**Linear voice coil actuator, 12 mm stroke**

**Who needs it**
- Builders of machines that press, probe and place small parts in electronics and display work. They fit it into their own machines.
- They need controlled force and short, fast moves from one closed unit.

**Performance**
- Stroke 12 mm, horizontal; 15 N continuous and 45 N peak at the tool
- 400 mm/s with a 0.5 kg tool
- Position read in 1 µm steps
- 30 million double strokes
- No damage if control is lost at full force

**Fit**
- Units stand side by side at 55 mm pitch
- At most 100 mm high, and 180 mm long at full reach, without cables
- At most 1.5 kg with plugs
- Base: four M4 screws on 124 x 36 mm, on a metal plate
- Tool: four M3 screws on a 30 mm circle at 45°, a 22 mm pilot, and a 2 mm dowel on the same circle

**Electrical**
- The customer's 48 V servo amplifier has a two-pole power connector and two D-sub 15 sockets, for position (5 V, TTL quadrature) and winding temperature

**Environment**
- Indoor, 15 to 35 °C, fine dust, no liquids
- Dust must not enter at the moving tool side

**Volume and cost**
- 200 a year
- Cost to make: €1,200 each
- Tooling: at most €5,000 for the whole product

**Who makes it**
- A small precision-motion firm with CNC milling and turning, grinding, sheet-metal work, coil winding and clean assembly. Regional suppliers cast, mould, print, cut, plate and anodise.

# The design

**What the brief asks of the motor and guide**

The tool needs 15 N all day and 45 N in bursts. With about 0.21 kg of my own moving parts and the 0.5 kg tool, 45 N gives 45 / 0.71 = 63 m/s². The slide then reaches 400 mm/s in 0.4² / (2 x 63) = 1.3 mm, so speed is easy. The hard points are steady force in a 55 mm pitch, a seal that doesn't spoil force control, and a safe stop.

**Stacking the slide over the motor**

In line, a 92 mm motor, an 85 mm rail and two 3 mm walls make 183 mm before any flange, over the 180 mm limit. Side by side, a 35 mm wide motor, a 10 mm rail set, a 5.5 mm carriage and two walls make 56.5 mm, over the pitch. So the rail lies above the motor, on the closed side wall, and the box opens on the other side.

The price is an offset: the coil pushes 26.5 mm below the tool axis. At 45 N that is 1.2 N·m, or 34 N on each of two blocks 35 mm apart. With the tool's weight a block sees about 50 N, against a rating of 1.86 kN. The rail alone guides the coil and keeps the flange from turning.

**Moving the coil, not the magnets**

Moving magnets would need no flexing leads. But the magnets and their steel plates weigh about 0.3 kg, and the two windings 49 g. The coil moves.

Four magnets of 33 x 26 x 3 mm face a 9 x 25 mm steel core across 5 mm gaps, which hold 3 mm of copper, a 1 mm bobbin wall and 0.5 mm of air on each side. I expect about 0.4 T warm. Two windings of 228 turns give 456 x 2 x 25 mm x 0.4 T = 9.1 N/A.

If all magnets faced the core with like poles, the flux of a whole pair would run to each end: 0.69 mWb / 217 mm² = 3.2 T, far past saturation. With the front pair turned north and the rear pair south, each pair's flux divides and the core carries about 1.6 T. The current must then circle the two windings in opposite senses. Both are wound alike and joined start to start.

At 1.75 A the coil gives 15.9 N. Bellows, rail and leads take an estimated 0.7 N, leaving 15.2 N. At 5.5 A I estimate 47 N, as the steel begins to saturate.

**Heat and voltage**

The winding has 4.5 ohm cold and about 6.2 ohm hot. Continuous duty makes 1.75² x 6.2 = 19 W. My estimate is 115 °C with the foot on a metal plate, so the bobbin is PPS-GF40, the wire class H and the magnets a UH grade. A thermistor on the front winding lets the amplifier trip at 140 °C. At peak current and full speed the coil needs 5.5 x 6.2 + 4 = 38 V of the 48 V.

**Keeping 0.5 mm of air without adjustment**

Dowels locate the end plates on the field plates, the motor in the housing, the coil bar on the carriage and the bobbin on the bar. I estimate the worst sum of plays and tolerances at 0.43 mm. That leaves 0.07 mm for the hot bobbin's growth, which must be worked out before release, but nobody has to set a coil by eye.

**A bellows instead of a rod seal**

A lip seal on the 18 mm shaft would rub with a force that changes with speed and wear, and the tool would feel it. An eight-fold silicone bellows closes the front instead, and the shaft passes the wall with 1.5 mm of air all round. At full reach the carriage's nose follows it into the bore, with 0.9 mm at its corners. Rings inside the bellows squeeze its two lips.

The bellows pumps air. Its mean area of 1,195 mm² at 400 mm/s moves 0.48 l/s. Through a 3 mm vent nipple that would be 68 m/s, and would cost about 2.8 kPa and 3.3 N. I estimate that the folds squirm at 3.7 kPa. In the front wall a nipple would also draw dust in beside the tool. So the housing breathes at the rear, through a window of 30 x 12 mm under woven steel cloth with a 25 µm mesh. At 400 mm/s this costs an estimated 0.1 kPa and 0.1 N. The cloth lies open on the rear wall and must be kept clean.

**Stopping a runaway**

Rubber pads sit in an ear on the carriage, level with the centre of mass of the moving parts, and meet two bosses in the housing. Peak force over the stroke and the squeeze gives 46 N x 14.4 mm = 0.66 J; I size for 0.75 J. A pad then gives an estimated 2.4 mm. The bobbin has 3 mm to the front end plate and 5 mm to the rear one, so the pad stops it first.

**Reading 1 µm**

A bought optical head hangs from the roof and looks sideways at a steel tape on the carriage. A ledge milled in the roof stops the head and sets the 0.6 mm gap. Dowels set the tape holder's direction.

**Making 200 a year with €5,000 of tools**

A die-cast housing would use up the tooling money and still need its seats milled. I mill it from 6061, with rail seat, motor seat, stops and encoder ledge in one piece. Corners of R4.2 let an 8 mm cutter reach the deepest relief. In steel, housing and cover would grow from about 0.36 to 1.0 kg and break the mass limit.

- Carriage, coil bar and scale holder: milled 6061. Shaft, flange and rings: turned 6061. All are anodised.
- Field plates, end plates and core: milled mild steel, nickel plated. The field plates are also ground.
- Bobbin and lead guide: milled plastic. The lead duct is printed in PA12.
- Clips: curled stainless strip. Stop pads: cut from rubber sheet.
- Bellows: pressed silicone, the one piece that needs a mould.

Rail, encoder, magnets, wire, vent filter, glands, plugs and fasteners are bought.

**Leads that roll**

Two silicone leads and the thermistor pair leave the coil, run forward, turn in a wide U before the motor and return beneath it. The U rolls by half the stroke. With a pad squeezed at either end it needs 10.8 mm: (12 + 2 x 2.4) / 2, and its own 2.4. A lead guide of 6 mm would leave it 10 mm behind the front wall, so the guide is 4 mm thick and leaves 12 mm. That is 0.6 mm to spare at each end, so the leads' length must be set with care. A duct takes the leads under the coil and up to a socket on the motor. Three cables leave through M8 glands in the rear wall.

**Assembly and service**

Rail and carriage go in first. The motor is finished on the bench with its coil and leads. Jacking screws lower the field plates, since the magnets pull each one with about 110 N (0.4² x 1,716 mm² / 2µ0). The motor slides in on dowels and is screwed from outside, then the bar is screwed to the carriage and the leads are plugged. Encoder head, shaft, bellows, flange, vent filter and cables follow. The cover goes on last, in wet silicone. Opening the unit means cutting that bead and laying a new one.

**Check against the brief**

- Stroke 12 mm: met as drawn, 2 + 10 mm between the stops, with nothing spare. Pads and bosses need tolerances that never take from it.
- 15 N and 45 N: calculated 15.2 and 46 N at the tool; to be tested. At full speed the air takes about 0.1 N of it. That leaves 0.1 N over the 15 N, on an estimated field; if it falls short, the current must rise and the heat be worked out anew.
- 400 mm/s with 0.5 kg: calculated; to be tested.
- 1 µm steps: met by the encoder, whose TTL output counts 1 µm.
- 30 million double strokes: to be tested, above all on bellows and lead loop. The rail's strokes are shorter than its blocks, so its grease must be chosen for that.
- Runaway: calculated; to be tested. Without a tool the slide can reach about 2.3 m/s (46 N over 12 mm on 0.21 kg) and moves 2.75 l/s of air. In steady flow a 3 mm vent would hold 3.7 kPa only up to 0.46 m/s (0.4 x √(3.7 / 2.8)). The rear window has 352 mm², so the air passes it at 7.8 m/s. I estimate 0.8 kPa across its cloth and 0.8 kPa in the 92 mm² gap round the shaft, so the folds see 1.6 kPa. With half the cloth clogged it would be about 2.9 kPa. In the overrun the lead loop stays 0.6 mm off the front wall.
- 55 mm pitch: met, 46 mm. The bellows stands 3 mm outside the housing's closed side.
- Height: met, 87 of 100 mm. Length: met, 161 of 180 mm at full reach, over the glands.
- Mass: met, 1.29 of 1.5 kg with plugs.
- Base and tool patterns, 48 V and plugs: met, with 124 x 36 mm, a 30 mm circle, 22 mm pilot and 2 mm slots, 38 V needed, and one two-pole and two D-sub 15 plugs. Their pin layout has still to be asked of the buyer. The two front base screws lie under the bellows and need a short hex key.
- Dust at the tool side: met while the bellows lasts, which the life test must show. The bellows closes the moving shaft, and the front wall has no vent. Dust finer than 25 µm can still pass the cloth at the rear; how the encoder and rail bear it is to be tested.
- 15 to 35 °C: not shown. The winding's heat has to be worked out for a 35 °C room with neighbours at 55 mm pitch.
- Cost and tooling: not costed. Milled and printed pieces and the single mould serve them, but quotes must show €1,200 each and at most €5,000 of tools.

There is no brake. Without power the carriage is free.

design.py (build123d, millimetres) builds the pieces and their assembly, and ends with product, the parts list, where each made piece names the folder of its shop programs. Its other words: bodies: what moves as one, the first standing still; joins: how the copies of a body hold; joints: a tree, each at 0 in the pose drawn; stops: copies that meet at the end of a range; cables: drawn only; order: each copy with the way it comes from, and how far; show: about six seconds of the product at work; slings: cloth or cord fast to two bodies; in_place: wound, tied or threaded where it sits; yearly: how many are made in a year; spec: the ratings, loads, sizes and flows of such a product; drives: what moves each axis; tools: tool points with their payload. Part 1 of 2:

FILE: design.py
"""Linear voice coil actuator, 12 mm stroke, 15 N continuous and 45 N peak, with a ball rail and an optical encoder.

The front wall lies at y = 0, the tool flange points to -y and the cover is on +x.
"""
import math

from build123d import *


# Threads and dowels
PITCH = {2: 0.4, 2.5: 0.45, 3: 0.5, 4: 0.7, 8: 1}
CLEAR = {2: 2.4, 2.5: 2.9, 3: 3.4, 4: 4.5}
HEAD = {2: 3.8, 2.5: 4.5, 3: 5.5, 4: 7}  # ISO 4762
KEY = {2: 1.5, 2.5: 2, 3: 2.5, 4: 3}
LOW_HEAD, LOW_KEY = 2, 2  # DIN 7984 M3
SEAT = {2.5: 5, 3: 6, 4: 7.5}  # counterbores
SINK_D = 6.72  # ISO 10642 M3
DOWEL_D, DOWEL_L, PIN_D, PIN_L = 3, 8, 2, 6
PROUD, PIN_DEPTH = 3, 3.5  # a dowel stands so far out of its seat, and the hole that takes it is so deep
SLIP, PRESS = 0.03, 0.02  # play of pilots and dowels; interference of a 3 mm dowel; the 2 mm ones are bonded in
LEAD_IN = 0.3

# Axis
AXIS_X, AXIS_Z = -2, 50.5
STROKE, BACK = 12, 2  # the carriage stands BACK from its rear stop
OUT = STROKE - BACK

# Housing
LENGTH, WIDTH, HEIGHT, TOP_R, EDGE = 116, 43, 87, 4, 0.3
SIDE = WIDTH / 2
FOOT_T, FOOT_LIP, FOOT_R, FOOT_PITCH = 6, 8, 3, 36
FOOT_HOLES = [(s * FOOT_PITCH / 2, y) for s in (-1, 1) for y in (-FOOT_LIP / 2, LENGTH + FOOT_LIP / 2)]
WALL, RIM, POCKET_R = 3, 1, 4.2
ROOF, LEDGE = 4.5, 1.3  # behind the cover's seat; the encoder head stops against the ledge
TOP_CORNER, FRONT_CORNER, REAR_CORNER = 9, 7, 5.5  # gussets for the cover screws
BACK_X, RAIL_X, RELIEF_X = -15.5, -16.5, -19.5  # motor seat, rail seat and reliefs of the closed wall
CABLE_BAY = (93, LENGTH - WALL, 33, 73)  # y from, y to, z from, z to
LEAD_CHANNEL = (89, 107, 2.5, 16)  # the lead duct crosses under the motor here
DUCT_WAY = (93.5, 104.3, LEAD_CHANNEL[2], 45)  # and rises behind it here
SHAFT_BORE = 21
VENT_AT, VENT, VENT_R = (1, 42.5), (30, 12), 3  # a window in the rear wall, above the motor: the bellows' only vent
FILTER_EDGE, FILTER_T, FILTER_SINK, FILTER_PLAY = 1.8, 0.2, 0.5, 0.1  # the filter's rim sticks in a recess round it
GLAND_M = 8
GLANDS = {"encoder": (7, 69), "motor": (-11, 69), "sensor": (-2, 57.5)}  # x and z on the rear wall

# Cover: it seats on the metal, in wet sealant
COVER_T, COVER_POCKET, COVER_PLAY = 3, 1.5, 0.2
COVER_PITCH, COVER_THREAD = (105, 76), 6
COVER_SCREWS = [(LENGTH / 2 + a * COVER_PITCH[0] / 2, HEIGHT / 2 + b * COVER_PITCH[1] / 2) for a in (-1, 1) for b in (-1, 1)]
COVER_CHAMFER, SEALANT_H = 0.5, 1.5  # the lead-in holds the bead
SEAT_X = SIDE - COVER_T

# Miniature ball rail, size 9, with two blocks
RAIL_L, RAIL_W, RAIL_H, RAIL_WAIST, RAIL_PITCH, RAIL_COUNT = 85, 9, 6.5, 7.4, 20, 4
RAIL_HOLE, RAIL_SINK = 3.5, 3.5
RAIL_Y, RAIL_Z = 50, 61.5
RAIL_SCREWS = [(RAIL_Y + (k - (RAIL_COUNT - 1) / 2) * RAIL_PITCH, RAIL_Z) for k in range(RAIL_COUNT)]
RAIL_SEAT = (WALL, 100, RAIL_Z - RAIL_W / 2, RAIL_Z + RAIL_W / 2 + 2)  # its lower edge is the datum shoulder
BLOCK_L, BLOCK_STEEL, BLOCK_W, BLOCK_H, BLOCK_GAP, BLOCK_THREAD = 28.9, 18.9, 20, 10, 2, 3
BLOCK_HOLES = [(a * 5, b * 7.5) for a in (-1, 1) for b in (-1, 1)]
BLOCK_YS = (35, 70)
BLOCK_SCREWS = [(y + a, RAIL_Z + b) for y in BLOCK_YS for a, b in BLOCK_HOLES]

# Carriage
NOSE_W, NOSE_H, NOSE_Y, NOSE_END, NOSE_STEP, STEP_R = 12, 15, 9, 25.5, 21, 2.5
PLATE_Y0, PLATE_Y1, PLATE_TOP, PLATE_T, PLATE_R = 20, 88, 73, 5.5, 3.5
BLOCK_X = RAIL_X + BLOCK_H
FACE_X = BLOCK_X + PLATE_T
BLOCK_SINK = 3  # the blocks' screws have low heads, which stay clear of the scale holder over them
PILOT_D, PILOT_DEPTH, NOSE_THREAD = 8, 2, 10
PIN_AT = (3.8, 5)  # the shaft's dowel, from the axis

# End stops: two pads of 90 Shore A sit in an ear on the carriage's back, level with the slider's centre of mass.
# A runaway over the whole stroke (0.75 J) squeezes one by 2.4, a quarter of its free length, with 0.7 kN; the bobbin has 3 to an end plate
EAR_Y, EAR_Z, EAR_H, EAR_WEB, EAR_X = 54, 45, 12, 7, -18.5
PAD_L, PAD_H, PAD_T, PAD_R, PAD_SEAT, PAD_PLAY, PAD_X = 11, 9.5, 8, 1.8, 2, 0.1, -18
STOP_T, STOP_X = 8, -8.5  # the housing's two bosses
PAD_YS = [EAR_Y + s * (EAR_WEB + PAD_L) / 2 for s in (-1, 1)]
FRONT_STOP, REAR_STOP = PAD_YS[0] - PAD_L / 2 - OUT, PAD_YS[1] + PAD_L / 2 + BACK
STOP_BAY = (FRONT_STOP, REAR_STOP, EAR_Z - EAR_H / 2 - POCKET_R, EAR_Z + EAR_H / 2 + POCKET_R)

# Motor frame: dowels locate the field plates on the end plates, and these hold the core in pockets
MOTOR_L, MOTOR_H, FIELD_T, END_T = 92, 28, 5.5, 6
END_W = 24
MOTOR_X, MOTOR_Y, MOTOR_Z = BACK_X + FIELD_T + END_W / 2, 65, 24
END_Y = (MOTOR_L - END_T) / 2
TIE_Z, MOUNT_Z, NOTCH_DEPTH, TIE_THREAD = 10, 4.5, 2.7, 6
TIE_HOLES = [(a * END_Y, b * TIE_Z) for a in (-1, 1) for b in (-1, 1)]
MOUNT_HOLES = [(a * END_Y, b * MOUNT_Z) for a in (-1, 1) for b in (-1, 1)]  # jacking screws in them lower a plate against its magnets' pull
MOUNT_SCREWS = [(MOTOR_Y + y, MOTOR_Z + z) for y, z in MOUNT_HOLES]  # from outside the closed wall
MOUNT_SINK = 2.5
MOTOR_DOWELS = [(y, MOTOR_Z - (MOTOR_H + DOWEL_D) / 2) for y in (23, 90)]  # the motor lies on them
DOWEL_SLOT = 0.6  # a field plate's rear dowel has this freedom along the stroke
CORE_W, CORE_H, CORE_R, CORE_SEAT, CORE_PLAY, CORE_THREAD = 9, 25, 3, 2, 0.03, 7
CORE_L = MOTOR_L - 2 * (END_T - CORE_SEAT)

# Magnets: the front pair turns north to the core and the rear pair south. Each pair's flux divides between its end of the frame
# and the middle, so the core carries 1.6 T and the plates 1.7 T; each magnet is glued in a pocket of its own
MAGNET_L, MAGNET_H, MAGNET_T, MAGNET_R, MAGNET_GAP = 33, 26, 3, 2, 1.5
MAGNET_SINK, MAGNET_PLAY = 0.5, 0.05
MAGNET_SPOTS = [(s * (MAGNET_L + MAGNET_GAP) / 2, 0) for s in (-1, 1)]

# Coil: two like windings in series, each between its own pair of magnets; 4.5 ohm cold.
# Both are wound the same way round, anticlockwise as seen from the flange, and are joined start to start.
# So the current circles them in opposite senses and their forces add; plus on the red lead pushes the flange out.
# A winding is 6 layers of 38 turns of 0.425 wire (0.49 over its coats): 18.6 x 2.94 at most, pressed flat on the mandrel while it bonds.
# With warm magnets it gives 9.1 to 9.7 N/A over the stroke: 15.9 N at 1.75 A and 47 N at 5.5 A at the least.
# Bellows, rail and leads take 0.7 N of that, so the flange has its 15 N and 45 N
AIR, BOBBIN_WALL, COIL_T, COIL_L, WIRE_D = 0.5, 1, 3, 19, 0.49
FRONT_CHEEK_T, MID_CHEEK_T, REAR_CHEEK_T = 6, 12, 4
BAYS = [FRONT_CHEEK_T, FRONT_CHEEK_T + COIL_L + MID_CHEEK_T]
BOBBIN_L = BAYS[1] + COIL_L + REAR_CHEEK_T
MID_CHEEK_Y = MOTOR_Y + STROKE / 2 - BACK
BOBBIN_Y = MID_CHEEK_Y - MID_CHEEK_T / 2 - COIL_L - FRONT_CHEEK_T
LUG_TOP, LUG_HALF, SHOULDER_Z, SHOULDER_R = 18.5, 5.5, 11.5, 5
WIRE_SLOT_X, WIRE_SLOT_W, WIRE_SLOT_Z = -3.8, 1.6, 13.8  # both windings start from this slot in the middle cheek
INSERT_D, INSERT_L, INSERT_HOLE = 3.5, 4, 4.8
TAB_X, TAB_Z, TAB_R = 15.3, 15.3, 1.7  # the rear cheek's tab for the terminals
TERMINAL_D, TERMINAL_HOLE, TERMINAL_CUP, TERMINAL_L = 1.2, 1.25, 2, 7
TERMINAL_X, TERMINAL_PITCH = 13.3, 5  # 3 of air and creepage between the poles
SENSOR, SENSOR_CABLE = (3, 6, 1.2), 3  # the thermistor lies on the front winding, under the bar

# Coil bar: two dowels locate it on the carriage and two more the bobbin on it, so the coil needs no setting
BAR_Y0, BAR_Y1, BAR_S = 26, 103, 8.5
BAR_Z, BAR_ROW = MOTOR_Z + LUG_TOP, 47
BAR_X = FACE_X + BAR_S
BAR_SCREWS, BAR_SINK = [(y, BAR_ROW) for y in (31, 78.5)], 3.5
BAR_DOWELS = [(y, BAR_ROW) for y in (65.5, 85)]  # the rear one is blind
COIL_SCREWS, COIL_SINK = [(4, y) for y in (BOBBIN_Y + FRONT_CHEEK_T / 2, MID_CHEEK_Y + 3)], 2.7
COIL_PINS = [(1.2, y) for y in (MID_CHEEK_Y, BOBBIN_Y + BOBBIN_L - REAR_CHEEK_T / 2)]

# Coil leads, their guide and clips
LEAD_D, LEAD_PITCH, LEAD_BEND = 2.4, 2.5, 7.3
PAIR_D, PAIR_PITCH = 1.2, 1.9  # the thermistor's pair is bonded behind the black lead
LEAD_OFFSETS = (0, LEAD_PITCH, LEAD_PITCH + PAIR_PITCH)
GUIDE_T, GUIDE_DEPTH, GUIDE_FLAT, GUIDE_WEB, GUIDE_SLOT = 4, 11, 12, 2, 4.2
GUIDE_X, GUIDE_SCREW_X = 6, 9.5  # from the motor's middle
CLIP_T, CLIP_W, CLIP_R, CLIP_LEG = 0.46, 6, 1.1, 5.2  # a clip pinches the leads by 0.2
CLIP_YS = (30, 64, 86)
ARM_W, ARM_L, ARM_SCREW = 4.5, 14.5, (2, 34.5)  # the clip that moves with the bar
TOP_LEAD = (13.8, BAR_Z - CLIP_T - CLIP_R)  # x and z of the red lead; the black one lies behind it
LOW_LEAD = (17.8, MOTOR_Z - MOTOR_H / 2 - CLIP_T - CLIP_R)
TERMINALS = [(TERMINAL_X - k * TERMINAL_PITCH, TOP_LEAD[1] - MOTOR_Z) for k in range(2)]
ARM_THREAD = 4.5
LOOP_Y, LOOP_R, LOW_LOOP_R = 11, 12, 10  # the lower bend is closer, to pass the motor's corner

# Lead duct and connector: the leads are bedded in the duct with silicone, and end in a socket on top of the motor
DUCT_LEAD = (-17.8, 101, 4.1)  # the red lead rises at this x, and crosses at this y and z
DUCT_END, DUCT_WALL, DUCT_WEB, DUCT_PLAY = 8, 1, 1, 0.1
DUCT_GROOVE = (DUCT_LEAD[1] - LEAD_OFFSETS[2] - PAIR_D / 2 - DUCT_PLAY, DUCT_LEAD[1] + LEAD_D / 2 + DUCT_PLAY)
SOCKET, SOCKET_WALL, PLUG_H, PLUG_NOSE, PLUG_PLAY, PLUG_KEY = (7.5, 12, 11), 1, 6, 6, 0.1, 1.5
LATCH_W, LATCH_T, LATCH_L, CATCH = 4, 0.8, 12, 0.6
SOCKET_AT = (-15.4, 99.5, MOTOR_Z + MOTOR_H / 2)

# Encoder: LIDA 27 head and its 13 mm tape; the roof's ledge sets the gap, and two dowels the tape's direction
HEAD_L, HEAD_H, HEAD_T, HEAD_SEAM, HEAD_Y = 46, 18, 12, 7, 57.5
HEAD_PITCH, HEAD_INSET, HEAD_THREAD, HEAD_SINK = 36, 3, 5.5, 3
HEAD_FACE_HOLES = [(-15.5, -6.5), (15.5, 6.5)]
HEAD_Z = HEIGHT - ROOF - HEAD_H / 2
SCALE_W, SCALE_T, SCALE_GAP = 13, 0.2, 0.6
HOLDER_Y0, HOLDER_Y1, HOLDER_Z0, HOLDER_Z1, HOLDER_T = 39, 77, 55.5, 80.5, 2.5
HOLDER_SCREWS = [(y, 59) for y in (50, 66)]
HOLDER_PINS = [(y, 62.5) for y in (43, 73)]
HEAD_X = FACE_X + HOLDER_T + SCALE_GAP
ROOF_X = HEAD_X + HEAD_T + 1.5
HEAD_SCREWS = [(HEAD_X + HEAD_T - HEAD_INSET, HEAD_Y + s * HEAD_PITCH / 2) for s in (-1, 1)]

# Shaft and tool flange
FLANGE_Y, FLANGE_D, FLANGE_T, BOSS_D, BOSS_H, CENTRE_HOLE = -20.5, 40, 5, 22, 1.5, 5
TOOL_PCD, TOOL_THREAD, SLOT_L, SLOT_W, SLOT_DEPTH = 30, 4.5, 4, 2, 3
FLANGE_SCREWS, FLANGE_SINK = [(a * 3.5, b * 5.25) for a in (-1, 1) for b in (-1, 1)], 2.7
SPIGOT_D, SPIGOT_L, STEP_H = 35, 2, 0.85  # the step on the spigot centres the bellows' lip
FLANGE_PIN = (6.3, 0)  # clocks the flange on the shaft
SHAFT_D, SHAFT_SEAT, SHAFT_THREAD = 18, 7.5, 7
COLLAR_D, COLLAR_T = 20, 1.5  # backs the cuff ring
SHAFT_L = NOSE_Y - FLANGE_Y - FLANGE_T

# Bellows: thin, deep folds with round roots and stiff crests; at full reach it pulls with 0.4 N, and its folds are strained by 8 %
BELLOWS_D, FOLDS = 45, 8
BELLOWS_L = -FLANGE_Y - FLANGE_T - SPIGOT_L
BELLOWS_BORE, SKIN, CREST_T, LIP_BORE = 33, 0.52, 1.6, 29.4
FOLD_GAP = (BELLOWS_L - 2 * FOLDS * SKIN) / (2 * FOLDS - 1)

# Its two lips are squeezed by rings inside it: the lip ring against the wall, the cuff ring against the flange
BEAD, SQUEEZE = 1.2, 0.25
LIP_RING_D, LIP_RING_T, LIP_RING_BOSS, LIP_PCD = 32, 3, 29, 25
LIP_SCREWS = [(LIP_PCD / 2 * math.cos(math.radians(a)), LIP_PCD / 2 * math.sin(math.radians(a))) for a in range(45, 360, 90)]
CUFF_RING_T, CUFF_RING_PLAY, ACCESS_D = 2, 0.1, 4.2  # the lip ring's screws go in through the cuff ring
CUFF_Y = BEAD - SQUEEZE - BELLOWS_L
COLLAR_Z = NOSE_Y - CUFF_Y - CUFF_RING_T

# Fittings, cables and plugs
GLAND_HEX, GLAND_L, GLAND_THREAD, CABLE_D = 11, 13, 5, 4
HANK_AT, HANK_SLANT, HANK_L, HANK_R, STRAND = (24, 148, 33.5), 42, 24, 15, 4.2  # the spare cable, tied up; its turns lie flat
TIE_BORE, TIE_W, TIE_T, TIE_HEAD, TIE_SLANT = 15, 2.5, 1, (5, 4.7, 3.6), 25
HOOD_W, HOOD_T, HOOD_L, HOOD_NECK, HOOD_SHOULDER, HOOD_GRIP = 40, 13.5, 39, 18, 22, 14
HOOD_WAIST, HOOD_TAPER, CLAMP_L, ROUND_NECK, HOOD_SEAM, HOOD_LIP = 28, 17, 8, 8, 0.3, (28, 1.5, 2.5)
SHELL_W, SHELL_T, SHELL_L, JACK_PITCH, CONTACT_PITCH, ROW_PITCH = 26, 9, 6, 33.3, 2.74, 2.84  # D-sub 15, IEC 60807
POWER_PLUG = (14, 10, 16)
ENCODER_PLUG_AT, ENCODER_PLUG_TURN, ENCODER_PLUG_RISE, ENCODER_PLUG_ROLL = (-3, HANK_AT[1] - STRAND, 80), -13, 7, 24
SENSOR_PLUG_AT, SENSOR_PLUG_TURN = (41, HANK_AT[1] + 2, 48.5), -34
POWER_PLUG_AT = (27, 167, POWER_PLUG[2])

UP, DOWN = (Align.CENTER, Align.CENTER, Align.MIN), (Align.CENTER, Align.CENTER, Align.MAX)
X, Y, Z = Vector(1, 0, 0), Vector(0, 1, 0), Vector(0, 0, 1)


def facing(point, way):
    """A place whose +z points that way."""
    return Plane(point, z_dir=way).location


def on_side(x, points, way=X):
    return [facing((x, y, z), way) for y, z in points]


def on_end(y, points, way=-Y, about=(0, 0)):
    return [facing((about[0] + x, y, about[1] + z), way) for x, z in points]


def on_top(z, points, way=Z):
    return [facing((x, y, z), way) for x, y in points]


def tapped_hole(m, depth):
    """A blind thread, with the tap drill two pitches deeper."""
    Hole(m / 2, depth)
    Hole((m - PITCH[m]) / 2, depth + 2 * PITCH[m])


def reamed_hole(d=PIN_D, depth=PIN_DEPTH, fit=SLIP):
    """A blind dowel hole, with the drill a little deeper."""
    Hole((d + fit) / 2, depth)
    Hole((d - 0.2) / 2, depth + 0.6)


def pin_hole(d=PIN_D, depth=PIN_DEPTH, fit=SLIP):
    """The same with a lead-in."""
    reamed_hole(d, depth, fit)
    recess(d + fit, LEAD_IN)


def recess(d, depth):
    """A bore with a lead-in."""
    Hole(d / 2, depth)
    Cone(d / 2, d / 2 + LEAD_IN, LEAD_IN, align=DOWN, mode=Mode.SUBTRACT)


def patch(y0, y1, z0, z1, r=POCKET_R):
    with Locations(((y0 + y1) / 2, (z0 + z1) / 2)):
        RectangleRounded(y1 - y0, z1 - z0, r)


def rebate_outline(play=0):
    with BuildSketch() as outline:
        patch(RIM + play, LENGTH - RIM - play, RIM + play, HEIGHT - RIM - play, TOP_R - RIM - play)
    return outline.sketch


def stops_outline():
    with BuildSketch() as outline:
        for y in (FRONT_STOP - STOP_T, REAR_STOP):
            patch(y, y + STOP_T, EAR_Z - EAR_H / 2, EAR_Z + EAR_H / 2, 0.5)
    return outline.sketch


def cavity_outline(roof=WALL, channel=True, stops=False):
    """The room inside, seen from the cover."""
    y0, y1, z0, z1 = WALL, LENGTH - WALL, FOOT_T, HEIGHT - roof
    knee = HEIGHT - WALL - TOP_CORNER
    with BuildSketch() as outline:
        Polygon((y0, z0 + FRONT_CORNER), (y0 + FRONT_CORNER, z0), (y1 - REAR_CORNER, z0), (y1, z0 + REAR_CORNER), (y1, knee), (y1 - z1 + knee, z1),
                (y0 + z1 - knee, z1), (y0, knee), align=None)
        fillet(outline.vertices(), POCKET_R)
        if channel:
            patch(*LEAD_CHANNEL)
        if stops:
            add(stops_outline(), mode=Mode.SUBTRACT)
    return outline.sketch


def rail_seat_outline():
    with BuildSketch() as outline:
        patch(*RAIL_SEAT)
    return outline.sketch


def relief_outline():
    with BuildSketch() as outline:
        for room in (STOP_BAY, CABLE_BAY, DUCT_WAY):
            patch(*room)
    return outline.sketch


def vent_outline(edge=0):
    """The window in the rear wall, grown all round."""
    with BuildSketch() as outline:
        RectangleRounded(VENT[0] + 2 * edge, VENT[1] + 2 * edge, VENT_R + edge)
    return outline.sketch


def housing_outline():
    with BuildSketch() as outline:
        Rectangle(LENGTH, HEIGHT, align=Align.MIN)
        fillet(outline.vertices().group_by(Axis.Y)[-1], TOP_R)
        with Locations((-FOOT_LIP, 0)):
            Rectangle(LENGTH + 2 * FOOT_LIP, FOOT_T, align=Align.MIN)
    return outline.sketch


def make_housing():
    with BuildPart() as housing:
        extrude(Plane.YZ * housing_outline(), SIDE, both=True)
        chamfer(housing.faces().filter_by(Axis.X).edges(), EDGE)
        with BuildSketch():
            with Locations((0, LENGTH / 2)):
                RectangleRounded(WIDTH, LENGTH + 2 * FOOT_LIP, FOOT_R)
        extrude(amount=HEIGHT, mode=Mode.INTERSECT)
        for floor, outline in ((SEAT_X, rebate_outline()), (ROOF_X, cavity_outline()), (HEAD_X, cavity_outline(ROOF)), (STOP_X, cavity_outline(ROOF + LEDGE)),
                               (BACK_X, cavity_outline(ROOF + LEDGE, stops=True)), (RAIL_X, rail_seat_outline()), (RELIEF_X, relief_outline())):
            extrude(Plane.YZ.offset(floor) * outline, SIDE - floor, dir=X, mode=Mode.SUBTRACT)
        with Locations(*on_top(FOOT_T, FOOT_HOLES)):  # for four M4 screws
            Hole(CLEAR[4] / 2, FOOT_T)
        with Locations(*on_side(SEAT_X, COVER_SCREWS)):
            tapped_hole(3, COVER_THREAD)
        with Locations(*on_top(HEIGHT, HEAD_SCREWS)):
            CounterBoreHole(CLEAR[3] / 2, SEAT[3] / 2, HEAD_SINK, ROOF)
        with Locations(*on_side(-SIDE, RAIL_SCREWS, -X)):
            Hole(3 / 2, SIDE + RAIL_X)
        with Locations(*on_side(-SIDE, MOUNT_SCREWS, -X)):
            CounterBoreHole(CLEAR[2.5] / 2, SEAT[2.5] / 2, MOUNT_SINK, SIDE + BACK_X)
        with Locations(*on_side(-SIDE, MOTOR_DOWELS, -X)):
            Hole((DOWEL_D - PRESS) / 2, SIDE + BACK_X)
        with Locations(facing((AXIS_X, 0, AXIS_Z), -Y)):
            recess(SHAFT_BORE, WALL)
        with Locations(*on_end(0, LIP_SCREWS, about=(AXIS_X, AXIS_Z))):
            Hole(2 / 2, WALL)
        for edge, depth in ((0, WALL), (FILTER_EDGE + FILTER_PLAY, FILTER_SINK)):
            extrude(front(LENGTH, *VENT_AT) * vent_outline(edge), depth, dir=-Y, mode=Mode.SUBTRACT)
        with Locations(*on_end(LENGTH, GLANDS.values(), Y)):
            Hole(GLAND_M / 2, WALL)
    return housing.part


def make_cover():
    with BuildPart() as cover:
        extrude(rebate_outline(COVER_PLAY), COVER_T)
        chamfer(cover.faces().sort_by(Axis.Z)[-1].edges(), LEAD_IN)
        chamfer(cover.faces().sort_by(Axis.Z)[0].edges(), COVER_CHAMFER)
        extrude(cavity_outline(channel=False), COVER_POCKET, dir=Z, mode=Mode.SUBTRACT)
        with Locations(*on_top(COVER_T, COVER_SCREWS)):
            CounterSinkHole(CLEAR[3] / 2, SINK_D / 2, counter_sink_angle=90)
    return cover.part


def carriage_outline():
    low, high = AXIS_Z - NOSE_H / 2, AXIS_Z + NOSE_H / 2
    with BuildSketch() as outline:
        Polygon((NOSE_Y, low), (PLATE_Y1, low), (PLATE_Y1, PLATE_TOP), (PLATE_Y0, PLATE_TOP), (PLATE_Y0, high), (NOSE_Y, high), align=None)
        fillet([v for v in outline.vertices() if abs(v.X - PLATE_Y0) < 0.1], PLATE_R)
    return outline.sketch


def nose_outline():
    low, high, step = AXIS_Z - NOSE_H / 2, AXIS_Z + NOSE_H / 2, BAR_Z + BAR_S
    with BuildSketch() as outline:
        Polygon((NOSE_Y, low), (NOSE_END, low), (NOSE_END, step), (NOSE_STEP, step), (NOSE_STEP, high), (NOSE_Y, high), align=None)
        fillet([v for v in outline.vertices() if math.dist((v.X, v.Y), (NOSE_STEP, step)) < 0.1], STEP_R)
    return outline.sketch


def block_seat_outline():
    """The recess in the carriage's back; its lower edge is the blocks' datum shoulder."""
    with BuildSketch() as outline:
        patch(PLATE_Y0 - 2, PLATE_Y1 + 5, RAIL_Z - BLOCK_W / 2, PLATE_TOP + 5, STEP_R)
    return outline.sketch


def ear_outline():
    with BuildSketch() as outline:
        with Locations((EAR_Y, EAR_Z)):
            Rectangle(EAR_WEB + 2 * PAD_SEAT, EAR_H)
    return outline.sketch


def pad_seat_outline():
    with BuildSketch() as outline:
        with Locations(*[(y, EAR_Z) for y in PAD_YS]):
            RectangleRounded(PAD_L, PAD_H + PAD_PLAY, PAD_R)
    return outline.sketch


def make_carriage():
    back = AXIS_X - NOSE_W / 2
    with BuildPart() as carriage:
        extrude(Plane.YZ.offset(back) * carriage_outline(), FACE_X - back, dir=X)
        extrude(Plane.YZ.offset(back) * nose_outline(), NOSE_W, dir=X)
        extrude(Plane.YZ.offset(back) * block_seat_outline(), BLOCK_X - back, dir=X, mode=Mode.SUBTRACT)
        extrude(Plane.YZ.offset(EAR_X) * ear_outline(), STOP_X - EAR_X, dir=X)
        extrude(Plane.YZ.offset(STOP_X) * (ear_outline() & carriage_outline()), back - STOP_X, dir=X)
        extrude(Plane.YZ.offset(EAR_X) * pad_seat_outline(), PAD_X + PAD_T - EAR_X, dir=X, mode=Mode.SUBTRACT)
        with Locations(*on_side(FACE_X, BLOCK_SCREWS)):
            CounterBoreHole(CLEAR[3] / 2, SEAT[3] / 2, BLOCK_SINK)
        with Locations(*on_side(FACE_X, BAR_SCREWS)):
            Hole(3 / 2)
        with Locations(*on_side(FACE_X, BAR_DOWELS)):
            pin_hole(DOWEL_D, DOWEL_L - PROUD, -PRESS)
        with Locations(*on_side(FACE_X, HOLDER_SCREWS)):
            Hole(2.5 / 2)
        with Locations(*on_side(FACE_X, HOLDER_PINS)):
            pin_hole(depth=PIN_L - HOLDER_T)
        with Locations(facing((AXIS_X, NOSE_Y, AXIS_Z), -Y)):
            recess(PILOT_D, PILOT_DEPTH)
            tapped_hole(4, NOSE_THREAD)
        with Locations(*on_end(NOSE_Y, [PIN_AT], about=(AXIS_X, AXIS_Z))):
            pin_hole()
    return carriage.part


def make_stop_pad():
    with BuildPart() as pad:
        with BuildSketch():
            RectangleRounded(PAD_L, PAD_H, PAD_R)
        extrude(amount=PAD_T)
    return pad.part


def make_coil_bar():
    with BuildPart() as bar:
        with Locations((FACE_X, BAR_Y0, BAR_Z)):
            Box(BAR_S, BAR_Y1 - BAR_Y0, BAR_S, align=Align.MIN)
        with Locations(*on_side(BAR_X, BAR_SCREWS)):
            CounterBoreHole(CLEAR[3] / 2, SEAT[3] / 2, BAR_SINK)
        for place, depth in zip(on_side(FACE_X, BAR_DOWELS, -X), (BAR_S, PIN_DEPTH)):
            with Locations(place):
                pin_hole(DOWEL_D, depth)
        with Locations(*on_top(BAR_Z + BAR_S, COIL_SCREWS)):
            CounterBoreHole(CLEAR[2.5] / 2, SEAT[2.5] / 2, COIL_SINK)
        with Locations(*on_top(BAR_Z, COIL_PINS, -Z)):
            pin_hole(depth=PIN_L - PROUD)
        with Locations(*on_top(BAR_Z, [ARM_SCREW], -Z)):
            tapped_hole(2, ARM_THREAD)
    return bar.part


def make_scale_holder():
    with BuildPart() as holder:
        with Locations((HOLDER_Y0, HOLDER_Z0)):
            Box(HOLDER_Y1 - HOLDER_Y0, HOLDER_Z1 - HOLDER_Z0, HOLDER_T, align=Align.MIN)
        with Locations((HOLDER_Y0, HEAD_Z - SCALE_W / 2, HOLDER_T - SCALE_T)):  # the tape lies against this step
            Box(HOLDER_Y1 - HOLDER_Y0, HOLDER_Z1 - HOLDER_Z0, SCALE_T, align=Align.MIN, mode=Mode.SUBTRACT)
        with Locations(*HOLDER_SCREWS):
            Hole(CLEAR[2.5] / 2)
        with Locations(*on_top(0, HOLDER_PINS, -Z)):
            recess(PIN_D + SLIP, HOLDER_T)
    return holder.part


def magnet_outline(play=0):
    with BuildSketch() as outline:
        RectangleRounded(MAGNET_L + 2 * play, MAGNET_H + 2 * play, MAGNET_R + play)
    return outline.sketch


def magnet_pockets():
    with BuildSketch() as outline:
        with Locations(*MAGNET_SPOTS):
            add(magnet_outline(MAGNET_PLAY))
    return outline.sketch


def dowel_slot_outline():
    with BuildSketch() as outline:
        with Locations((END_Y, 0)):
            SlotCenterToCenter(DOWEL_SLOT, DOWEL_D + SLIP)
    return outline.sketch


def make_field_plate():
    """Its inner face lies at z = 0."""
    with BuildPart() as plate:
        Box(MOTOR_L, MOTOR_H, FIELD_T, align=UP)
        extrude(magnet_pockets(), MAGNET_SINK, dir=Z, mode=Mode.SUBTRACT)
        extrude(dowel_slot_outline(), PIN_DEPTH, dir=Z, mode=Mode.SUBTRACT)
        with Locations(facing((-END_Y, 0, 0), -Z)):
            pin_hole(DOWEL_D)
        with BuildSketch(Plane.XY.offset(FIELD_T)):
            with Locations(*[(math.copysign(MOTOR_L / 2, y), z) for y, z in TIE_HOLES]):
                SlotCenterToCenter(END_T, SEAT[2.5])
        extrude(amount=-NOTCH_DEPTH, mode=Mode.SUBTRACT)
        with Locations(*TIE_HOLES):
            Hole(CLEAR[2.5] / 2)
        with Locations(*MOUNT_HOLES):
            Hole(2.5 / 2)
    return plate.part


def round_the_core(gap):
    """The core's section, grown all round."""
    with BuildSketch() as section:
        RectangleRounded(CORE_W + 2 * gap, CORE_H + 2 * gap, CORE_R + gap)
    return section.sketch


def make_end_plate():
    """The core sits in the face at z = 0."""
    with BuildPart() as plate:
        Box(END_W, MOTOR_H, END_T, align=UP)
        extrude(round_the_core(CORE_PLAY), CORE_SEAT, mode=Mode.SUBTRACT)
        chamfer(plate.faces().sort_by(Axis.Z)[0].inner_wires()[0].edges(), LEAD_IN)
        with Locations((0, 0, END_T)):
            CounterSinkHole(CLEAR[3] / 2, SINK_D / 2, counter_sink_angle=90)
        with Locations((GUIDE_SCREW_X, -MOUNT_Z), (GUIDE_SCREW_X, MOUNT_Z)):
            Hole(2 / 2)
        with Locations(*[facing((a * END_W / 2, b * TIE_Z, END_T / 2), X * a) for a in (-1, 1) for b in (-1, 1)]):
            tapped_hole(2.5, TIE_THREAD)
        with Locations(*[facing((a * END_W / 2, 0, END_T / 2), X * a) for a in (-1, 1)]):
            pin_hole(DOWEL_D, DOWEL_L - PROUD, -PRESS)
    return plate.part


def make_core():
    with BuildPart() as core:
        extrude(round_the_core(0), CORE_L / 2, both=True)
        with Locations(*[facing(Z * s * CORE_L / 2, Z * s) for s in (-1, 1)]):
            tapped_hole(3, CORE_THREAD)
    return core.part


def cheek_outline(tab=False):
    gap = AIR + BOBBIN_WALL + COIL_T
    x, y = CORE_W / 2 + gap, CORE_H / 2 + gap
    right = [(x, TAB_Z), (TAB_X, TAB_Z), (TAB_X, LUG_TOP)] if tab else [(x, SHOULDER_Z), (LUG_HALF, LUG_TOP)]
    with BuildSketch() as outline:
        Polygon((-x, -y), (x, -y), *right, (-LUG_HALF, LUG_TOP), (-x, SHOULDER_Z), align=None)
        fillet(outline.vertices().group_by(Axis.Y)[0], CORE_R + gap)
        fillet([v for v in outline.vertices() if abs(v.Y - SHOULDER_Z) < 0.01], SHOULDER_R)
        if tab:
            fillet([v for v in outline.vertices() if math.dist((v.X, v.Y), (x, TAB_Z)) < 0.1], TAB_R)
    return outline.sketch


def on_bobbin(points):
    """Places on the cheeks' tops, from their x and y under the bar."""
    return [facing((x - MOTOR_X, LUG_TOP, BOBBIN_Y - y), Y) for x, y in points]


def make_bobbin():
    """Its front lies at z = 0, its rear toward -z."""
    with BuildPart() as bobbin:
        extrude(round_the_core(AIR + BOBBIN_WALL), -BOBBIN_L)
        for bay, thick in zip(BAYS, (FRONT_CHEEK_T, MID_CHEEK_T)):
            extrude(Plane.XY.offset(-bay) * cheek_outline(), thick, dir=Z)
        extrude(Plane.XY.offset(-BOBBIN_L) * cheek_outline(tab=True), REAR_CHEEK_T, dir=Z)
        extrude(round_the_core(AIR), -BOBBIN_L, mode=Mode.SUBTRACT)
        with Locations((WIRE_SLOT_X, WIRE_SLOT_Z, -BAYS[1])):
            Box(WIRE_SLOT_W, LUG_TOP - WIRE_SLOT_Z, MID_CHEEK_T, align=(Align.CENTER, Align.MIN, Align.MIN), mode=Mode.SUBTRACT)
        with Locations(*on_bobbin(COIL_SCREWS)):
            Hole(INSERT_D / 2, INSERT_HOLE)
        with Locations(*on_bobbin(COIL_PINS)):
            pin_hole()
        with Locations(*on_top(-BOBBIN_L, TERMINALS, -Z)):
            Hole(TERMINAL_HOLE / 2, REAR_CHEEK_T)
    return bobbin.part


def make_coil():
    with BuildPart() as coil:
        with BuildSketch():
            add(round_the_core(AIR + BOBBIN_WALL + COIL_T))
            add(round_the_core(AIR + BOBBIN_WALL), mode=Mode.SUBTRACT)
        extrude(amount=-COIL_L)
    return coil.part


def guide_outline():
    with BuildSketch() as outline:
        with BuildLine():
            flat = Line((-GUIDE_FLAT / 2, GUIDE_T), (GUIDE_FLAT / 2, GUIDE_T))
            for end, s in ((flat @ 0, -1), (flat @ 1, 1)):
                TangentArc(end, (s * MOTOR_H / 2, 0), tangent=(s, 0))
            Line((-MOTOR_H / 2, 0), (MOTOR_H / 2, 0))
        make_face()
    return outline.sketch


def make_lead_guide():
    """Keeps the loop of the leads off the motor's corners; its back lies at y = 0."""
    with BuildPart() as guide:
        extrude(guide_outline(), GUIDE_DEPTH, dir=Z)
        with BuildSketch(Plane.XZ.offset(-GUIDE_WEB)):
            with Locations((-MOUNT_Z, GUIDE_DEPTH), (MOUNT_Z, GUIDE_DEPTH)):
                SlotCenterToCenter(2 * (GUIDE_DEPTH + GUIDE_X - GUIDE_SCREW_X), GUIDE_SLOT, rotation=90)
        extrude(amount=-GUIDE_T, mode=Mode.SUBTRACT)
        with Locations(*on_end(0, [(s * MOUNT_Z, GUIDE_SCREW_X - GUIDE_X) for s in (-1, 1)])):
            Hole(CLEAR[2] / 2)
    return guide.part


def clip(back, width):
    """A strip curled round the y axis; its upper leg is fixed."""
    with BuildPart() as strip:
        with BuildSketch(Plane.XZ):
            Circle(CLIP_R + CLIP_T)
            Circle(CLIP_R, mode=Mode.SUBTRACT)
            split(bisect_by=Plane.YZ)
            for leg, z in ((back, CLIP_R), (CLIP_LEG, -CLIP_R - CLIP_T)):
                with Locations((-leg, z)):
                    Rectangle(leg, CLIP_T, align=Align.MIN)
        extrude(amount=width / 2, both=True)
    return strip.part


def make_lead_clip():
    return clip(CLIP_LEG, CLIP_W)


def make_moving_clip():
    with BuildPart() as arm:
        add(clip(ARM_L, ARM_W))
        with Locations((ARM_SCREW[0] - TOP_LEAD[0], 0)):
            Hole(CLEAR[2] / 2)
    return arm.part


def duct_section(offset):
    """The corner that lies within this distance outside the leads' middle line, seen from the front."""
    x, z = DUCT_LEAD[0] - offset, DUCT_LEAD[2] - offset
    with BuildSketch() as section:
        with Locations((x, z)):
            Rectangle(DUCT_END - x, SOCKET_AT[2] - z, align=Align.MIN)
        fillet(section.vertices().sort_by_distance((x, z))[0], LEAD_BEND + offset)
    return section.sketch


def make_lead_duct():
    """A trough round the inner field plate: its web parts the leads from the coil, and the housing closes its open side."""
    half, (y0, y1), low = LEAD_D / 2 + DUCT_PLAY, DUCT_GROOVE, MOTOR_Z - MOTOR_H / 2
    web, inner = DUCT_LEAD[2] + half + DUCT_WEB, BACK_X + FIELD_T
    with BuildPart() as duct:
        with BuildSketch(Plane.XZ.offset(DUCT_WALL - y0)):
            add(duct_section(half))
            Polygon((BACK_X, SOCKET_AT[2]), (BACK_X, low), (inner, low), (inner + low - web, web), (DUCT_END, web), (DUCT_END, SOCKET_AT[2]), align=None, mode=Mode.SUBTRACT)
        extrude(amount=y1 - y0 + 2 * DUCT_WALL, dir=Y)
        with BuildSketch(Plane.XZ.offset(-y0)):
            add(duct_section(half))
            add(duct_section(-half), mode=Mode.SUBTRACT)
        extrude(amount=y1 - y0, dir=Y, mode=Mode.SUBTRACT)
    return duct.part


def make_shaft():
    """Its shoulder lies on the carriage at z = 0."""
    with BuildPart() as shaft:
        Cylinder((SHAFT_D - SLIP) / 2, SHAFT_L, align=UP)
        Cylinder((PILOT_D - SLIP) / 2, PILOT_DEPTH - 0.2, align=DOWN)
        rims = shaft.edges().filter_by(GeomType.CIRCLE).group_by(Axis.Z)
        chamfer(rims[0] + rims[-1], LEAD_IN)
        with Locations((0, 0, COLLAR_Z)):
            Cylinder(COLLAR_D / 2, COLLAR_T, align=DOWN)
        with Locations((0, 0, SHAFT_L)):
            CounterBoreHole(CLEAR[4] / 2, SEAT[4] / 2, SHAFT_L - SHAFT_SEAT)
        with Locations(*on_top(SHAFT_L, FLANGE_SCREWS)):
            tapped_hole(2.5, SHAFT_THREAD)
        with Locations(*on_top(0, [PIN_AT], -Z)):
            reamed_hole()
        with Locations((*FLANGE_PIN, SHAFT_L)):
            pin_hole(depth=PIN_L - PROUD)
    return shaft.part


def make_flange():
    """The tool's face lies at z = 0."""
    back = -FLANGE_T - SPIGOT_L - STEP_H
    with BuildPart() as flange:
        Cylinder(FLANGE_D / 2, FLANGE_T, align=DOWN)
        Cylinder(BOSS_D / 2, BOSS_H, align=UP)
        Cylinder(SPIGOT_D / 2, FLANGE_T + SPIGOT_L, align=DOWN)
        Cylinder(LIP_RING_BOSS / 2, -back, align=DOWN)
        rims = flange.edges().filter_by(GeomType.CIRCLE)
        ends = rims.group_by(Axis.Z)
        chamfer([e for e in rims if e.radius == FLANGE_D / 2] + [ends[1].sort_by(SortBy.RADIUS)[-1], *ends[0], *ends[-1]], LEAD_IN)
        with Locations(facing((0, 0, back), -Z)):
            recess(SHAFT_D, SPIGOT_L + STEP_H)
        with Locations(facing((*FLANGE_PIN, -FLANGE_T), -Z)):
            reamed_hole()
        Hole(CENTRE_HOLE / 2)
        with Locations(*on_top(BOSS_H, FLANGE_SCREWS)):
            CounterBoreHole(CLEAR[2.5] / 2, SEAT[2.5] / 2, FLANGE_SINK)
        with PolarLocations(TOOL_PCD / 2, 4, start_angle=45):  # four M3 for the tool
            tapped_hole(3, TOOL_THREAD)
            recess(3, LEAD_IN)
        with BuildSketch():  # slots for the tool's 2 mm dowel
            with PolarLocations(TOOL_PCD / 2, 4):
                SlotOverall(SLOT_L, SLOT_W)
        extrude(amount=-SLOT_DEPTH, mode=Mode.SUBTRACT)
    return flange.part


def fold_section(depth=0, tip=0):
    """The half section from the axis out to a face that lies so deep under the bellows' flanks, and so deep under its crests."""
    bend = FOLD_GAP / 2 + SKIN
    crest, root = (BELLOWS_D / 2 - tip - bend + depth, bend - depth), (BELLOWS_BORE / 2 + bend, -FOLD_GAP / 2 - depth)
    with BuildSketch() as section:
        with BuildLine():
            last = (0, depth)
            for k in range(2 * FOLDS - 1):
                (r, bulge), z = root if k % 2 else crest, bend + k * (FOLD_GAP + SKIN)
                flank = Line(last, (r, z - abs(bulge)))
                last = (r, z + abs(bulge))
                ThreePointArc(flank @ 1, (r + bulge, z), last)
            Polyline(last, (0, BELLOWS_L - depth), (0, depth))
        make_face()
    return section.sketch


def bellows_room():
    """The half section of the room inside the folds and the two lips."""
    with BuildSketch() as section:
        add(fold_section(SKIN, CREST_T))
        with Locations((0, 0), (0, BELLOWS_L - BEAD)):
            Rectangle(LIP_RING_D / 2, BEAD, align=Align.MIN, mode=Mode.SUBTRACT)
        Rectangle(LIP_BORE / 2, BELLOWS_L, align=Align.MIN)
    return section.sketch


def make_bellows():
    """Both ends are alike."""
    with BuildPart() as bellows:
        with BuildSketch(Plane.XZ):
            add(fold_section())
            add(bellows_room(), mode=Mode.SUBTRACT)
        revolve(axis=Axis.Z)
    return bellows.part


def make_lip_ring():
    """Its boss meets the wall when the lip is squeezed."""
    with BuildPart() as ring:
        Cylinder(LIP_RING_BOSS / 2, LIP_RING_T, align=UP)
        with Locations((0, 0, LIP_RING_T)):
            Cylinder(LIP_RING_D / 2, LIP_RING_T - BEAD + SQUEEZE, align=DOWN)
        chamfer(ring.edges().group_by(Axis.Z)[-1], LEAD_IN)
        Hole(SHAFT_BORE / 2)
        with Locations(*LIP_SCREWS):
            Hole(CLEAR[2] / 2)
    return ring.part


def make_cuff_ring():
    """Its back lies on the shaft's collar at z = 0."""
    with BuildPart() as ring:
        Cylinder(LIP_RING_D / 2, CUFF_RING_T, align=UP)
        Hole((SHAFT_D + CUFF_RING_PLAY) / 2)
        chamfer(ring.edges().group_by(Axis.Z)[0], LEAD_IN)
        with Locations(*LIP_SCREWS):
            Hole(ACCESS_D / 2)
    return ring.part


# Bought parts

def rail_bar(length, play):
    w, n, h = RAIL_W / 2 + play, RAIL_WAIST / 2 + play, RAIL_H
    with BuildPart() as bar:
        with BuildSketch(Plane.YZ):
            Polygon((0, -play), (w, -play), (w, h * 0.45), (n, h * 0.58), (n, h * 0.68), (w, h * 0.8), (w, h * 0.95 + play), (w - h * 0.05, h + play), (0, h + play), align=None)
            mirror(about=Plane.YZ)
        extrude(amount=length / 2, both=True)
    return bar.part


def make_rail():
    with BuildPart() as rail:
        add(rail_bar(RAIL_L, 0))
        with Locations((0, 0, RAIL_H)):
            with GridLocations(RAIL_PITCH, 1, RAIL_COUNT, 1):
                CounterBoreHole(RAIL_HOLE / 2, SEAT[3] / 2, RAIL_SINK)
    return rail.part


def make_guide_block():
    with BuildPart() as block:
        with Locations((0, 0, BLOCK_GAP)):
            Box(BLOCK_STEEL, BLOCK_W, BLOCK_H - BLOCK_GAP, align=UP)
            chamfer(block.edges().filter_by(Axis.X).group_by(Axis.Z)[-1], 0.2)
            Box(BLOCK_L, BLOCK_W - 0.6, BLOCK_H - BLOCK_GAP - 0.4, align=UP)  # end caps
        add(rail_bar(BLOCK_L, 0.15), mode=Mode.SUBTRACT)
        with Locations(*on_top(BLOCK_H, BLOCK_HOLES)):
            Hole(3 / 2, BLOCK_THREAD)
    return block.part


def make_sealant():
    """The bead that the cover presses out all round."""
    with BuildPart() as cover_edge:
        extrude(rebate_outline(COVER_PLAY), COVER_T)
        chamfer(cover_edge.faces().sort_by(Axis.Z)[0].edges(), COVER_CHAMFER)
    with BuildPart() as bead:  # without its film on the seat, which also rings the screws
        extrude(rebate_outline(), SEALANT_H)
        add(cover_edge.part, mode=Mode.SUBTRACT)
        extrude(rebate_outline(COVER_PLAY + COVER_CHAMFER - 0.1), SEALANT_H, mode=Mode.SUBTRACT)
    return bead.part


def make_magnet():
    with BuildPart() as magnet:
        extrude(magnet_outline(), -MAGNET_T)
        chamfer(magnet.faces().filter_by(Axis.Z).edges(), 0.15)
    return magnet.part


def make_encoder_head():
    """Its scanning window lies at z = 0."""
    with BuildPart() as head:
        Box(HEAD_L, HEAD_H, HEAD_T, align=UP)
        chamfer(head.edges(), LEAD_IN)
        with BuildSketch(Plane.XY.offset(HEAD_T - HEAD_SEAM)):
            Rectangle(HEAD_L, HEAD_H)
            Rectangle(HEAD_L - 0.5, HEAD_H - 0.5, mode=Mode.SUBTRACT)
        extrude(amount=-0.3, mode=Mode.SUBTRACT)
        Box(14, 9, 0.5, align=UP, mode=Mode.SUBTRACT)
        with Locations(*on_top(HEAD_T, HEAD_FACE_HOLES)):
            Hole(2.5 / 2, HEAD_THREAD)
        with Locations(*[facing((s * HEAD_PITCH / 2, HEAD_H / 2, HEAD_T - HEAD_INSET), Y) for s in (-1, 1)]):
            Hole(3 / 2, HEAD_THREAD)
    return head.part


def make_scale():
    with BuildPart() as tape:
        Box(HOLDER_Y1 - HOLDER_Y0, SCALE_W, SCALE_T, align=DOWN)
    return tape.part


def make_terminal():
    with BuildPart() as pin:
        Cylinder(TERMINAL_D / 2, REAR_CHEEK_T, align=DOWN)
        Cylinder(TERMINAL_CUP / 2, TERMINAL_L, align=UP)
        chamfer(pin.edges().group_by(Axis.Z)[-1], 0.2)
    return pin.part


def make_insert():
    with BuildPart() as insert:
        Cylinder(INSERT_D / 2, INSERT_L, align=DOWN)
        Hole(2.5 / 2)
    return insert.part


def keyed_outline(inset):
    with BuildSketch() as outline:
        Rectangle(SOCKET[0] - 2 * inset, SOCKET[1] - 2 * inset)
        chamfer(outline.vertices().sort_by_distance(SOCKET[:2])[0], PLUG_KEY)
    return outline.sketch


def make_lead_connector():
    """The motor's socket; the leads enter at z = 0."""
    x, catch = SOCKET[0] / 2, SOCKET[2] + PLUG_H - LATCH_L + 2 * CATCH
    with BuildPart() as socket:
        Box(*SOCKET, align=UP)
        fillet(socket.edges().filter_by(Axis.Z), 0.5)
        extrude(Plane.XY.offset(SOCKET[2]) * keyed_outline(SOCKET_WALL), PLUG_NOSE + 0.5, dir=-Z, mode=Mode.SUBTRACT)
        with BuildSketch(Plane.XZ):
            Polygon((x, catch), (x + CATCH, catch), (x, catch + 3 * CATCH), align=None)
        extrude(amount=LATCH_W / 2, both=True)
    return socket.part


def make_lead_plug():
    """Its shoulder meets the socket at z = 0, and its latch faces the cover."""
    x, tip = SOCKET[0] / 2, PLUG_H - LATCH_L
    arm, hook = x + CATCH + PLUG_PLAY, tip + 2 * CATCH - PLUG_PLAY
    with BuildPart() as plug:
        Box(SOCKET[0], SOCKET[1], PLUG_H, align=UP)
        fillet(plug.edges().filter_by(Axis.Z), 0.5)
        extrude(keyed_outline(SOCKET_WALL + PLUG_PLAY), PLUG_NOSE, dir=-Z)
        chamfer(plug.faces().sort_by(Axis.Z)[0].edges(), LEAD_IN)
        with BuildSketch(Plane.XZ):
            Polygon((arm, tip), (arm + LATCH_T, tip), (arm + LATCH_T, PLUG_H), (arm, PLUG_H), (arm, PLUG_H / 2), (x, PLUG_H / 2), (x, PLUG_H / 2 - LATCH_T),
                    (arm, PLUG_H / 2 - LATCH_T), (arm, hook), (x + PLUG_PLAY, hook), align=None)
        extrude(amount=LATCH_W / 2, both=True)
    return plug.part


def make_thermistor():
    with BuildPart() as sensor:
        Box(*SENSOR, align=UP)
        fillet(sensor.edges().filter_by(Axis.Z), 0.5)
    return sensor.part


def make_vent_filter():
    """Its rim sticks to the housing at z = 0."""
    with BuildPart() as cloth:
        extrude(vent_outline(FILTER_EDGE), -FILTER_T)
    return cloth.part


def make_gland():
    with BuildPart() as gland:
        for z, high in ((0, 3), (GLAND_L - 8, 5)):  # body and cap nut
            with BuildSketch(Plane.XY.offset(z)):
                RegularPolygon(GLAND_HEX / 2, 6, major_radius=False)
            extrude(amount=high)
        Cylinder(GLAND_HEX / 2 - 0.5, GLAND_L, align=UP)
        fillet(gland.edges().group_by(Axis.Z)[-1], 2)
        Cylinder(GLAND_M / 2, GLAND_THREAD, align=DOWN)
        Hole(CABLE_D / 2)  # its rubber insert closes on the thinner cable too
    return gland.part


def d_shape(wall):
    with BuildSketch() as shell:
        Trapezoid(SHELL_W - 2 * wall, SHELL_T - 2 * wall, 80)
        fillet(shell.vertices(), 2.5 - wall)
    return shell.sketch


def dsub_head():
    """What both plugs share: the hood's wide part, the shell with its pins, and the locking screws."""
    with BuildPart() as plug:
        with Locations((0, 0, HOOD_L)):
            Box(HOOD_W, HOOD_T, HOOD_L - HOOD_SHOULDER, align=DOWN)
            chamfer(plug.edges().filter_by(Axis.Z), 0.8)
            Box(HOOD_W - 1, HOOD_T - 1, 0.8, align=UP)
        with Locations(*[(s * HOOD_W / 2, 0, HOOD_L) for s in (-1, 1)]):  # the seam of the hood's halves
            Box(2 * HOOD_SEAM, HOOD_SEAM, HOOD_L - HOOD_SHOULDER, align=DOWN, mode=Mode.SUBTRACT)
        extrude(Plane.XY.offset(HOOD_L) * d_shape(0), SHELL_L + 0.8, dir=Z)
        extrude(Plane.XY.offset(HOOD_L + 0.8) * d_shape(0.4), SHELL_L, dir=Z, mode=Mode.SUBTRACT)
        for count, row in ((8, -1), (7, 1)):
            with Locations((0, row * ROW_PITCH / 2, HOOD_L)):
                with GridLocations(CONTACT_PITCH, 1, count, 1):
                    Cylinder(0.5, SHELL_L, align=UP)
        with Locations((0, 0, HOOD_SHOULDER)):  # locking screws
            with GridLocations(JACK_PITCH, 1, 2, 1):
                Cylinder(1.4, HOOD_L - HOOD_SHOULDER + 4.5, align=UP)
                Cylinder(2.5, 4, align=DOWN)
                with Locations((0, 0, -4)):
                    Box(5, 0.8, 1, align=UP, mode=Mode.SUBTRACT)
    return plug.part

def make_encoder_plug():
    """Its hood tapers to a round neck; the cable enters at z = 0."""
    with BuildPart() as plug:
        with BuildSketch(Plane.XY.offset(HOOD_TAPER)) as waist:
            RectangleRounded(HOOD_WAIST, HOOD_T, 2)
        with BuildSketch(Plane.XY.offset(CLAMP_L / 2)):
            RectangleRounded(ROUND_NECK + 1, ROUND_NECK + 1, ROUND_NECK / 2)
        loft()
        extrude(waist.sketch, HOOD_SHOULDER - HOOD_TAPER, dir=Z)
        Cylinder(ROUND_NECK / 2, CLAMP_L / 2, align=UP)
        add(dsub_head())
        Hole(CABLE_D / 2, HOOD_GRIP)
    return plug.part


def make_sensor_plug():
    """Its hood is two screwed halves with a cable clamp; the cable enters at z = 0."""
    n, w = HOOD_NECK / 2, HOOD_WAIST / 2
    screws = [facing((a * n, b * HOOD_T / 2, HOOD_SHOULDER - 3), Y * b) for a in (-1, 1) for b in (-1, 1)]
    with BuildPart() as plug:
        with BuildSketch(Plane.XZ):
            Polygon((0, 0), (n + 1, 0), (n + 1, CLAMP_L), (n, CLAMP_L), (w, HOOD_TAPER), (w, HOOD_SHOULDER), (0, HOOD_SHOULDER), align=None)
            mirror(about=Plane.YZ)
        extrude(amount=HOOD_T / 2, both=True)
        add(dsub_head())
        with Locations(*[(0, s * (HOOD_T - HOOD_LIP[1]) / 2, HOOD_L) for s in (-1, 1)]):  # lips over the shell's flange
            Box(*HOOD_LIP, align=UP)
        with Locations(*screws):
            Hole(2.4, 1.2)
            Cylinder(2, 1.2, align=DOWN)
            Box(4, 0.6, 0.6, align=DOWN, mode=Mode.SUBTRACT)
        Hole(SENSOR_CABLE / 2, HOOD_GRIP)
    return plug.part


def make_power_plug():
    """The cable enters at z = 0."""
    w, t, length = POWER_PLUG
    with BuildPart() as plug:
        Box(w, t, length / 2, align=UP)
        fillet(plug.edges().filter_by(Axis.Z), 1)
        with GridLocations(w / 2 - 1, 1, 2, 1):
            Box(4, t - 4, length, align=UP)
            with Locations((0, 0, length)):
                Hole(1.2, length / 3)
        with Locations((0, t / 2, 2)):  # latch
            Box(3.5, 2.5, length - 6, align=UP)
    return plug.part


def make_cable_tie():
    with BuildPart() as tie:
        Cylinder(TIE_BORE / 2 + TIE_T, TIE_W)
        with Locations(Location((TIE_BORE / 2 + TIE_HEAD[2] / 2, 0, 0))):
            Box(TIE_HEAD[2], TIE_HEAD[0], TIE_HEAD[1])
        Hole(TIE_BORE / 2)
    return tie.part


def make_cap_screw(m, length, low=False):
    high, key = (LOW_HEAD, LOW_KEY) if low else (m, KEY[m])
    with BuildPart() as screw:
        Cylinder(HEAD[m] / 2, high, align=UP)
        Cylinder(m / 2, length, align=DOWN)
        rims = screw.edges().filter_by(GeomType.CIRCLE).group_by(Axis.Z)
        chamfer(rims[0] + rims[-1], m / 10)
        with BuildSketch(Plane.XY.offset(high)):
            RegularPolygon(key / 2, 6, major_radius=False)
        extrude(amount=-0.55 * m, mode=Mode.SUBTRACT)
    return screw.part


def make_sunk_screw(length):
    with BuildPart() as screw:
        Cone(3 / 2, SINK_D / 2, (SINK_D - 3) / 2, align=DOWN)
        Cylinder(3 / 2, length, align=DOWN)
        chamfer(screw.edges().group_by(Axis.Z)[0], 0.3)
        with BuildSketch():
            RegularPolygon(KEY[2.5] / 2, 6, major_radius=False)
        extrude(amount=-1.3, mode=Mode.SUBTRACT)
    return screw.part


def make_dowel(d, length):
    with BuildPart() as dowel:
        Cylinder(d / 2, length, align=UP)
        chamfer(dowel.edges().filter_by(GeomType.CIRCLE), d / 10)
    return dowel.part


# Places

def side(x, y=0, z=0):
    """Local x along the stroke, y up, z toward the cover."""
    return Plane((x, y, z), x_dir=Y, z_dir=X).location


def front(y, x=AXIS_X, z=AXIS_Z):
    """Local x across, y up, z toward the flange."""
    return Plane((x, y, z), x_dir=X, z_dir=-Y).location


MOTOR = front(MOTOR_Y, MOTOR_X, MOTOR_Z)
BOBBIN = front(BOBBIN_Y, MOTOR_X, MOTOR_Z)
FIELD_PLATES = [side(MOTOR_X, MOTOR_Y, MOTOR_Z) * Rot(turn, 0, 0) * Pos(0, 0, END_W / 2) for turn in (0, 180)]
END_PLATES = [MOTOR * Rot(turn, 0, 0) * Pos(0, 0, MOTOR_L / 2 - END_T) for turn in (0, 180)]
GUIDE = Plane((MOTOR_X + GUIDE_X, MOTOR_Y - MOTOR_L / 2, MOTOR_Z), x_dir=Z, z_dir=X).location
TERMINAL_Y = BOBBIN_Y + BOBBIN_L - REAR_CHEEK_T
SENSOR_AT = Vector(MOTOR_X, BOBBIN_Y + BAYS[0] + COIL_L / 2, MOTOR_Z + CORE_H / 2 + AIR + BOBBIN_WALL + COIL_T)
PLUG_TOP = SOCKET_AT[2] + SOCKET[2] + PLUG_H
HANK = Plane(HANK_AT, x_dir=X.rotate(Axis.Y, HANK_SLANT), z_dir=-Y)
ENCODER_PLUG_WAY = (-X).rotate(Axis.Y, ENCODER_PLUG_RISE).rotate(Axis.Z, ENCODER_PLUG_TURN)

if __name__ == "__main__":
    m2x4, m2x6 = make_cap_screw(2, 4), make_cap_screw(2, 6)
    m25x6, m25x8, m25x10 = (make_cap_screw(2.5, n) for n in (6, 8, 10))
    m3x6, m3x8, m3x10 = (make_cap_screw(3, n) for n in (6, 8, 10))
    low_m3x5 = make_cap_screw(3, 5, low=True)
    sunk8, sunk10, dowel = make_sunk_screw(8), make_sunk_screw(10), make_dowel(DOWEL_D, DOWEL_L)
    pin, insert = make_dowel(PIN_D, PIN_L), make_insert()
    field_plate, end_plate, magnet, coil, terminal = make_field_plate(), make_end_plate(), make_magnet(), make_coil(), make_terminal()
    block, pad, lead_clip, gland, tie = make_guide_block(), make_stop_pad(), make_lead_clip(), make_gland(), make_cable_tie()
    assembly = Compound(children=[
        Location() * make_housing(),  # Housing-1
        side(SEAT_X) * make_sealant(),  # Sealant-1
        side(SEAT_X) * make_cover(),  # Cover-1
        *[place * sunk8 for place in on_side(SIDE, COVER_SCREWS)],  # Cover screw
        side(RAIL_X, RAIL_Y, RAIL_Z) * make_rail(),  # Rail-1
        *[side(RAIL_X, y, RAIL_Z) * block for y in BLOCK_YS],  # Guide block
        *[place * m3x8 for place in on_side(RAIL_X + RAIL_H - RAIL_SINK, RAIL_SCREWS)],  # Rail screw
        Location() * make_carriage(),  # Carriage-1
        *[place * low_m3x5 for place in on_side(FACE_X - BLOCK_SINK, BLOCK_SCREWS)],  # Carriage screw
        *[side(PAD_X, y, EAR_Z) * pad for y in PAD_YS],  # Stop pad
        side(FACE_X) * make_scale_holder(),  # Scale holder-1
        side(FACE_X + HOLDER_T, (HOLDER_Y0 + HOLDER_Y1) / 2, HEAD_Z) * make_scale(),  # Scale tape-1
        *[place * m25x6 for place in on_side(FACE_X + HOLDER_T, HOLDER_SCREWS)],  # Holder screw
        *[place * pin for place in on_side(FACE_X + HOLDER_T - PIN_L, HOLDER_PINS)],  # Holder dowel
        side(HEAD_X, HEAD_Y, HEAD_Z) * make_encoder_head(),  # Encoder head-1
        *[place * m3x6 for place in on_top(HEIGHT - HEAD_SINK, HEAD_SCREWS)],  # Head screw
        *[place * field_plate for place in FIELD_PLATES],  # Field plate
        *[place * Pos(*at, MAGNET_SINK) * magnet for place in FIELD_PLATES for at in MAGNET_SPOTS],  # Magnet
        *[place * end_plate for place in END_PLATES],  # End plate
        *[place * facing((s * (END_W / 2 + PROUD), 0, END_T / 2), X * -s) * dowel for place in END_PLATES for s in (-1, 1)],  # Plate dowel
        MOTOR * make_core(),  # Core-1
        *[place * Pos(0, 0, END_T) * sunk10 for place in END_PLATES],  # Core screw
        *[place * Pos(y, z, FIELD_T - NOTCH_DEPTH) * m25x8 for place in FIELD_PLATES for y, z in TIE_HOLES],  # Plate screw
        *[place * m25x8 for place in on_side(MOUNT_SINK - SIDE, MOUNT_SCREWS, -X)],  # Motor screw
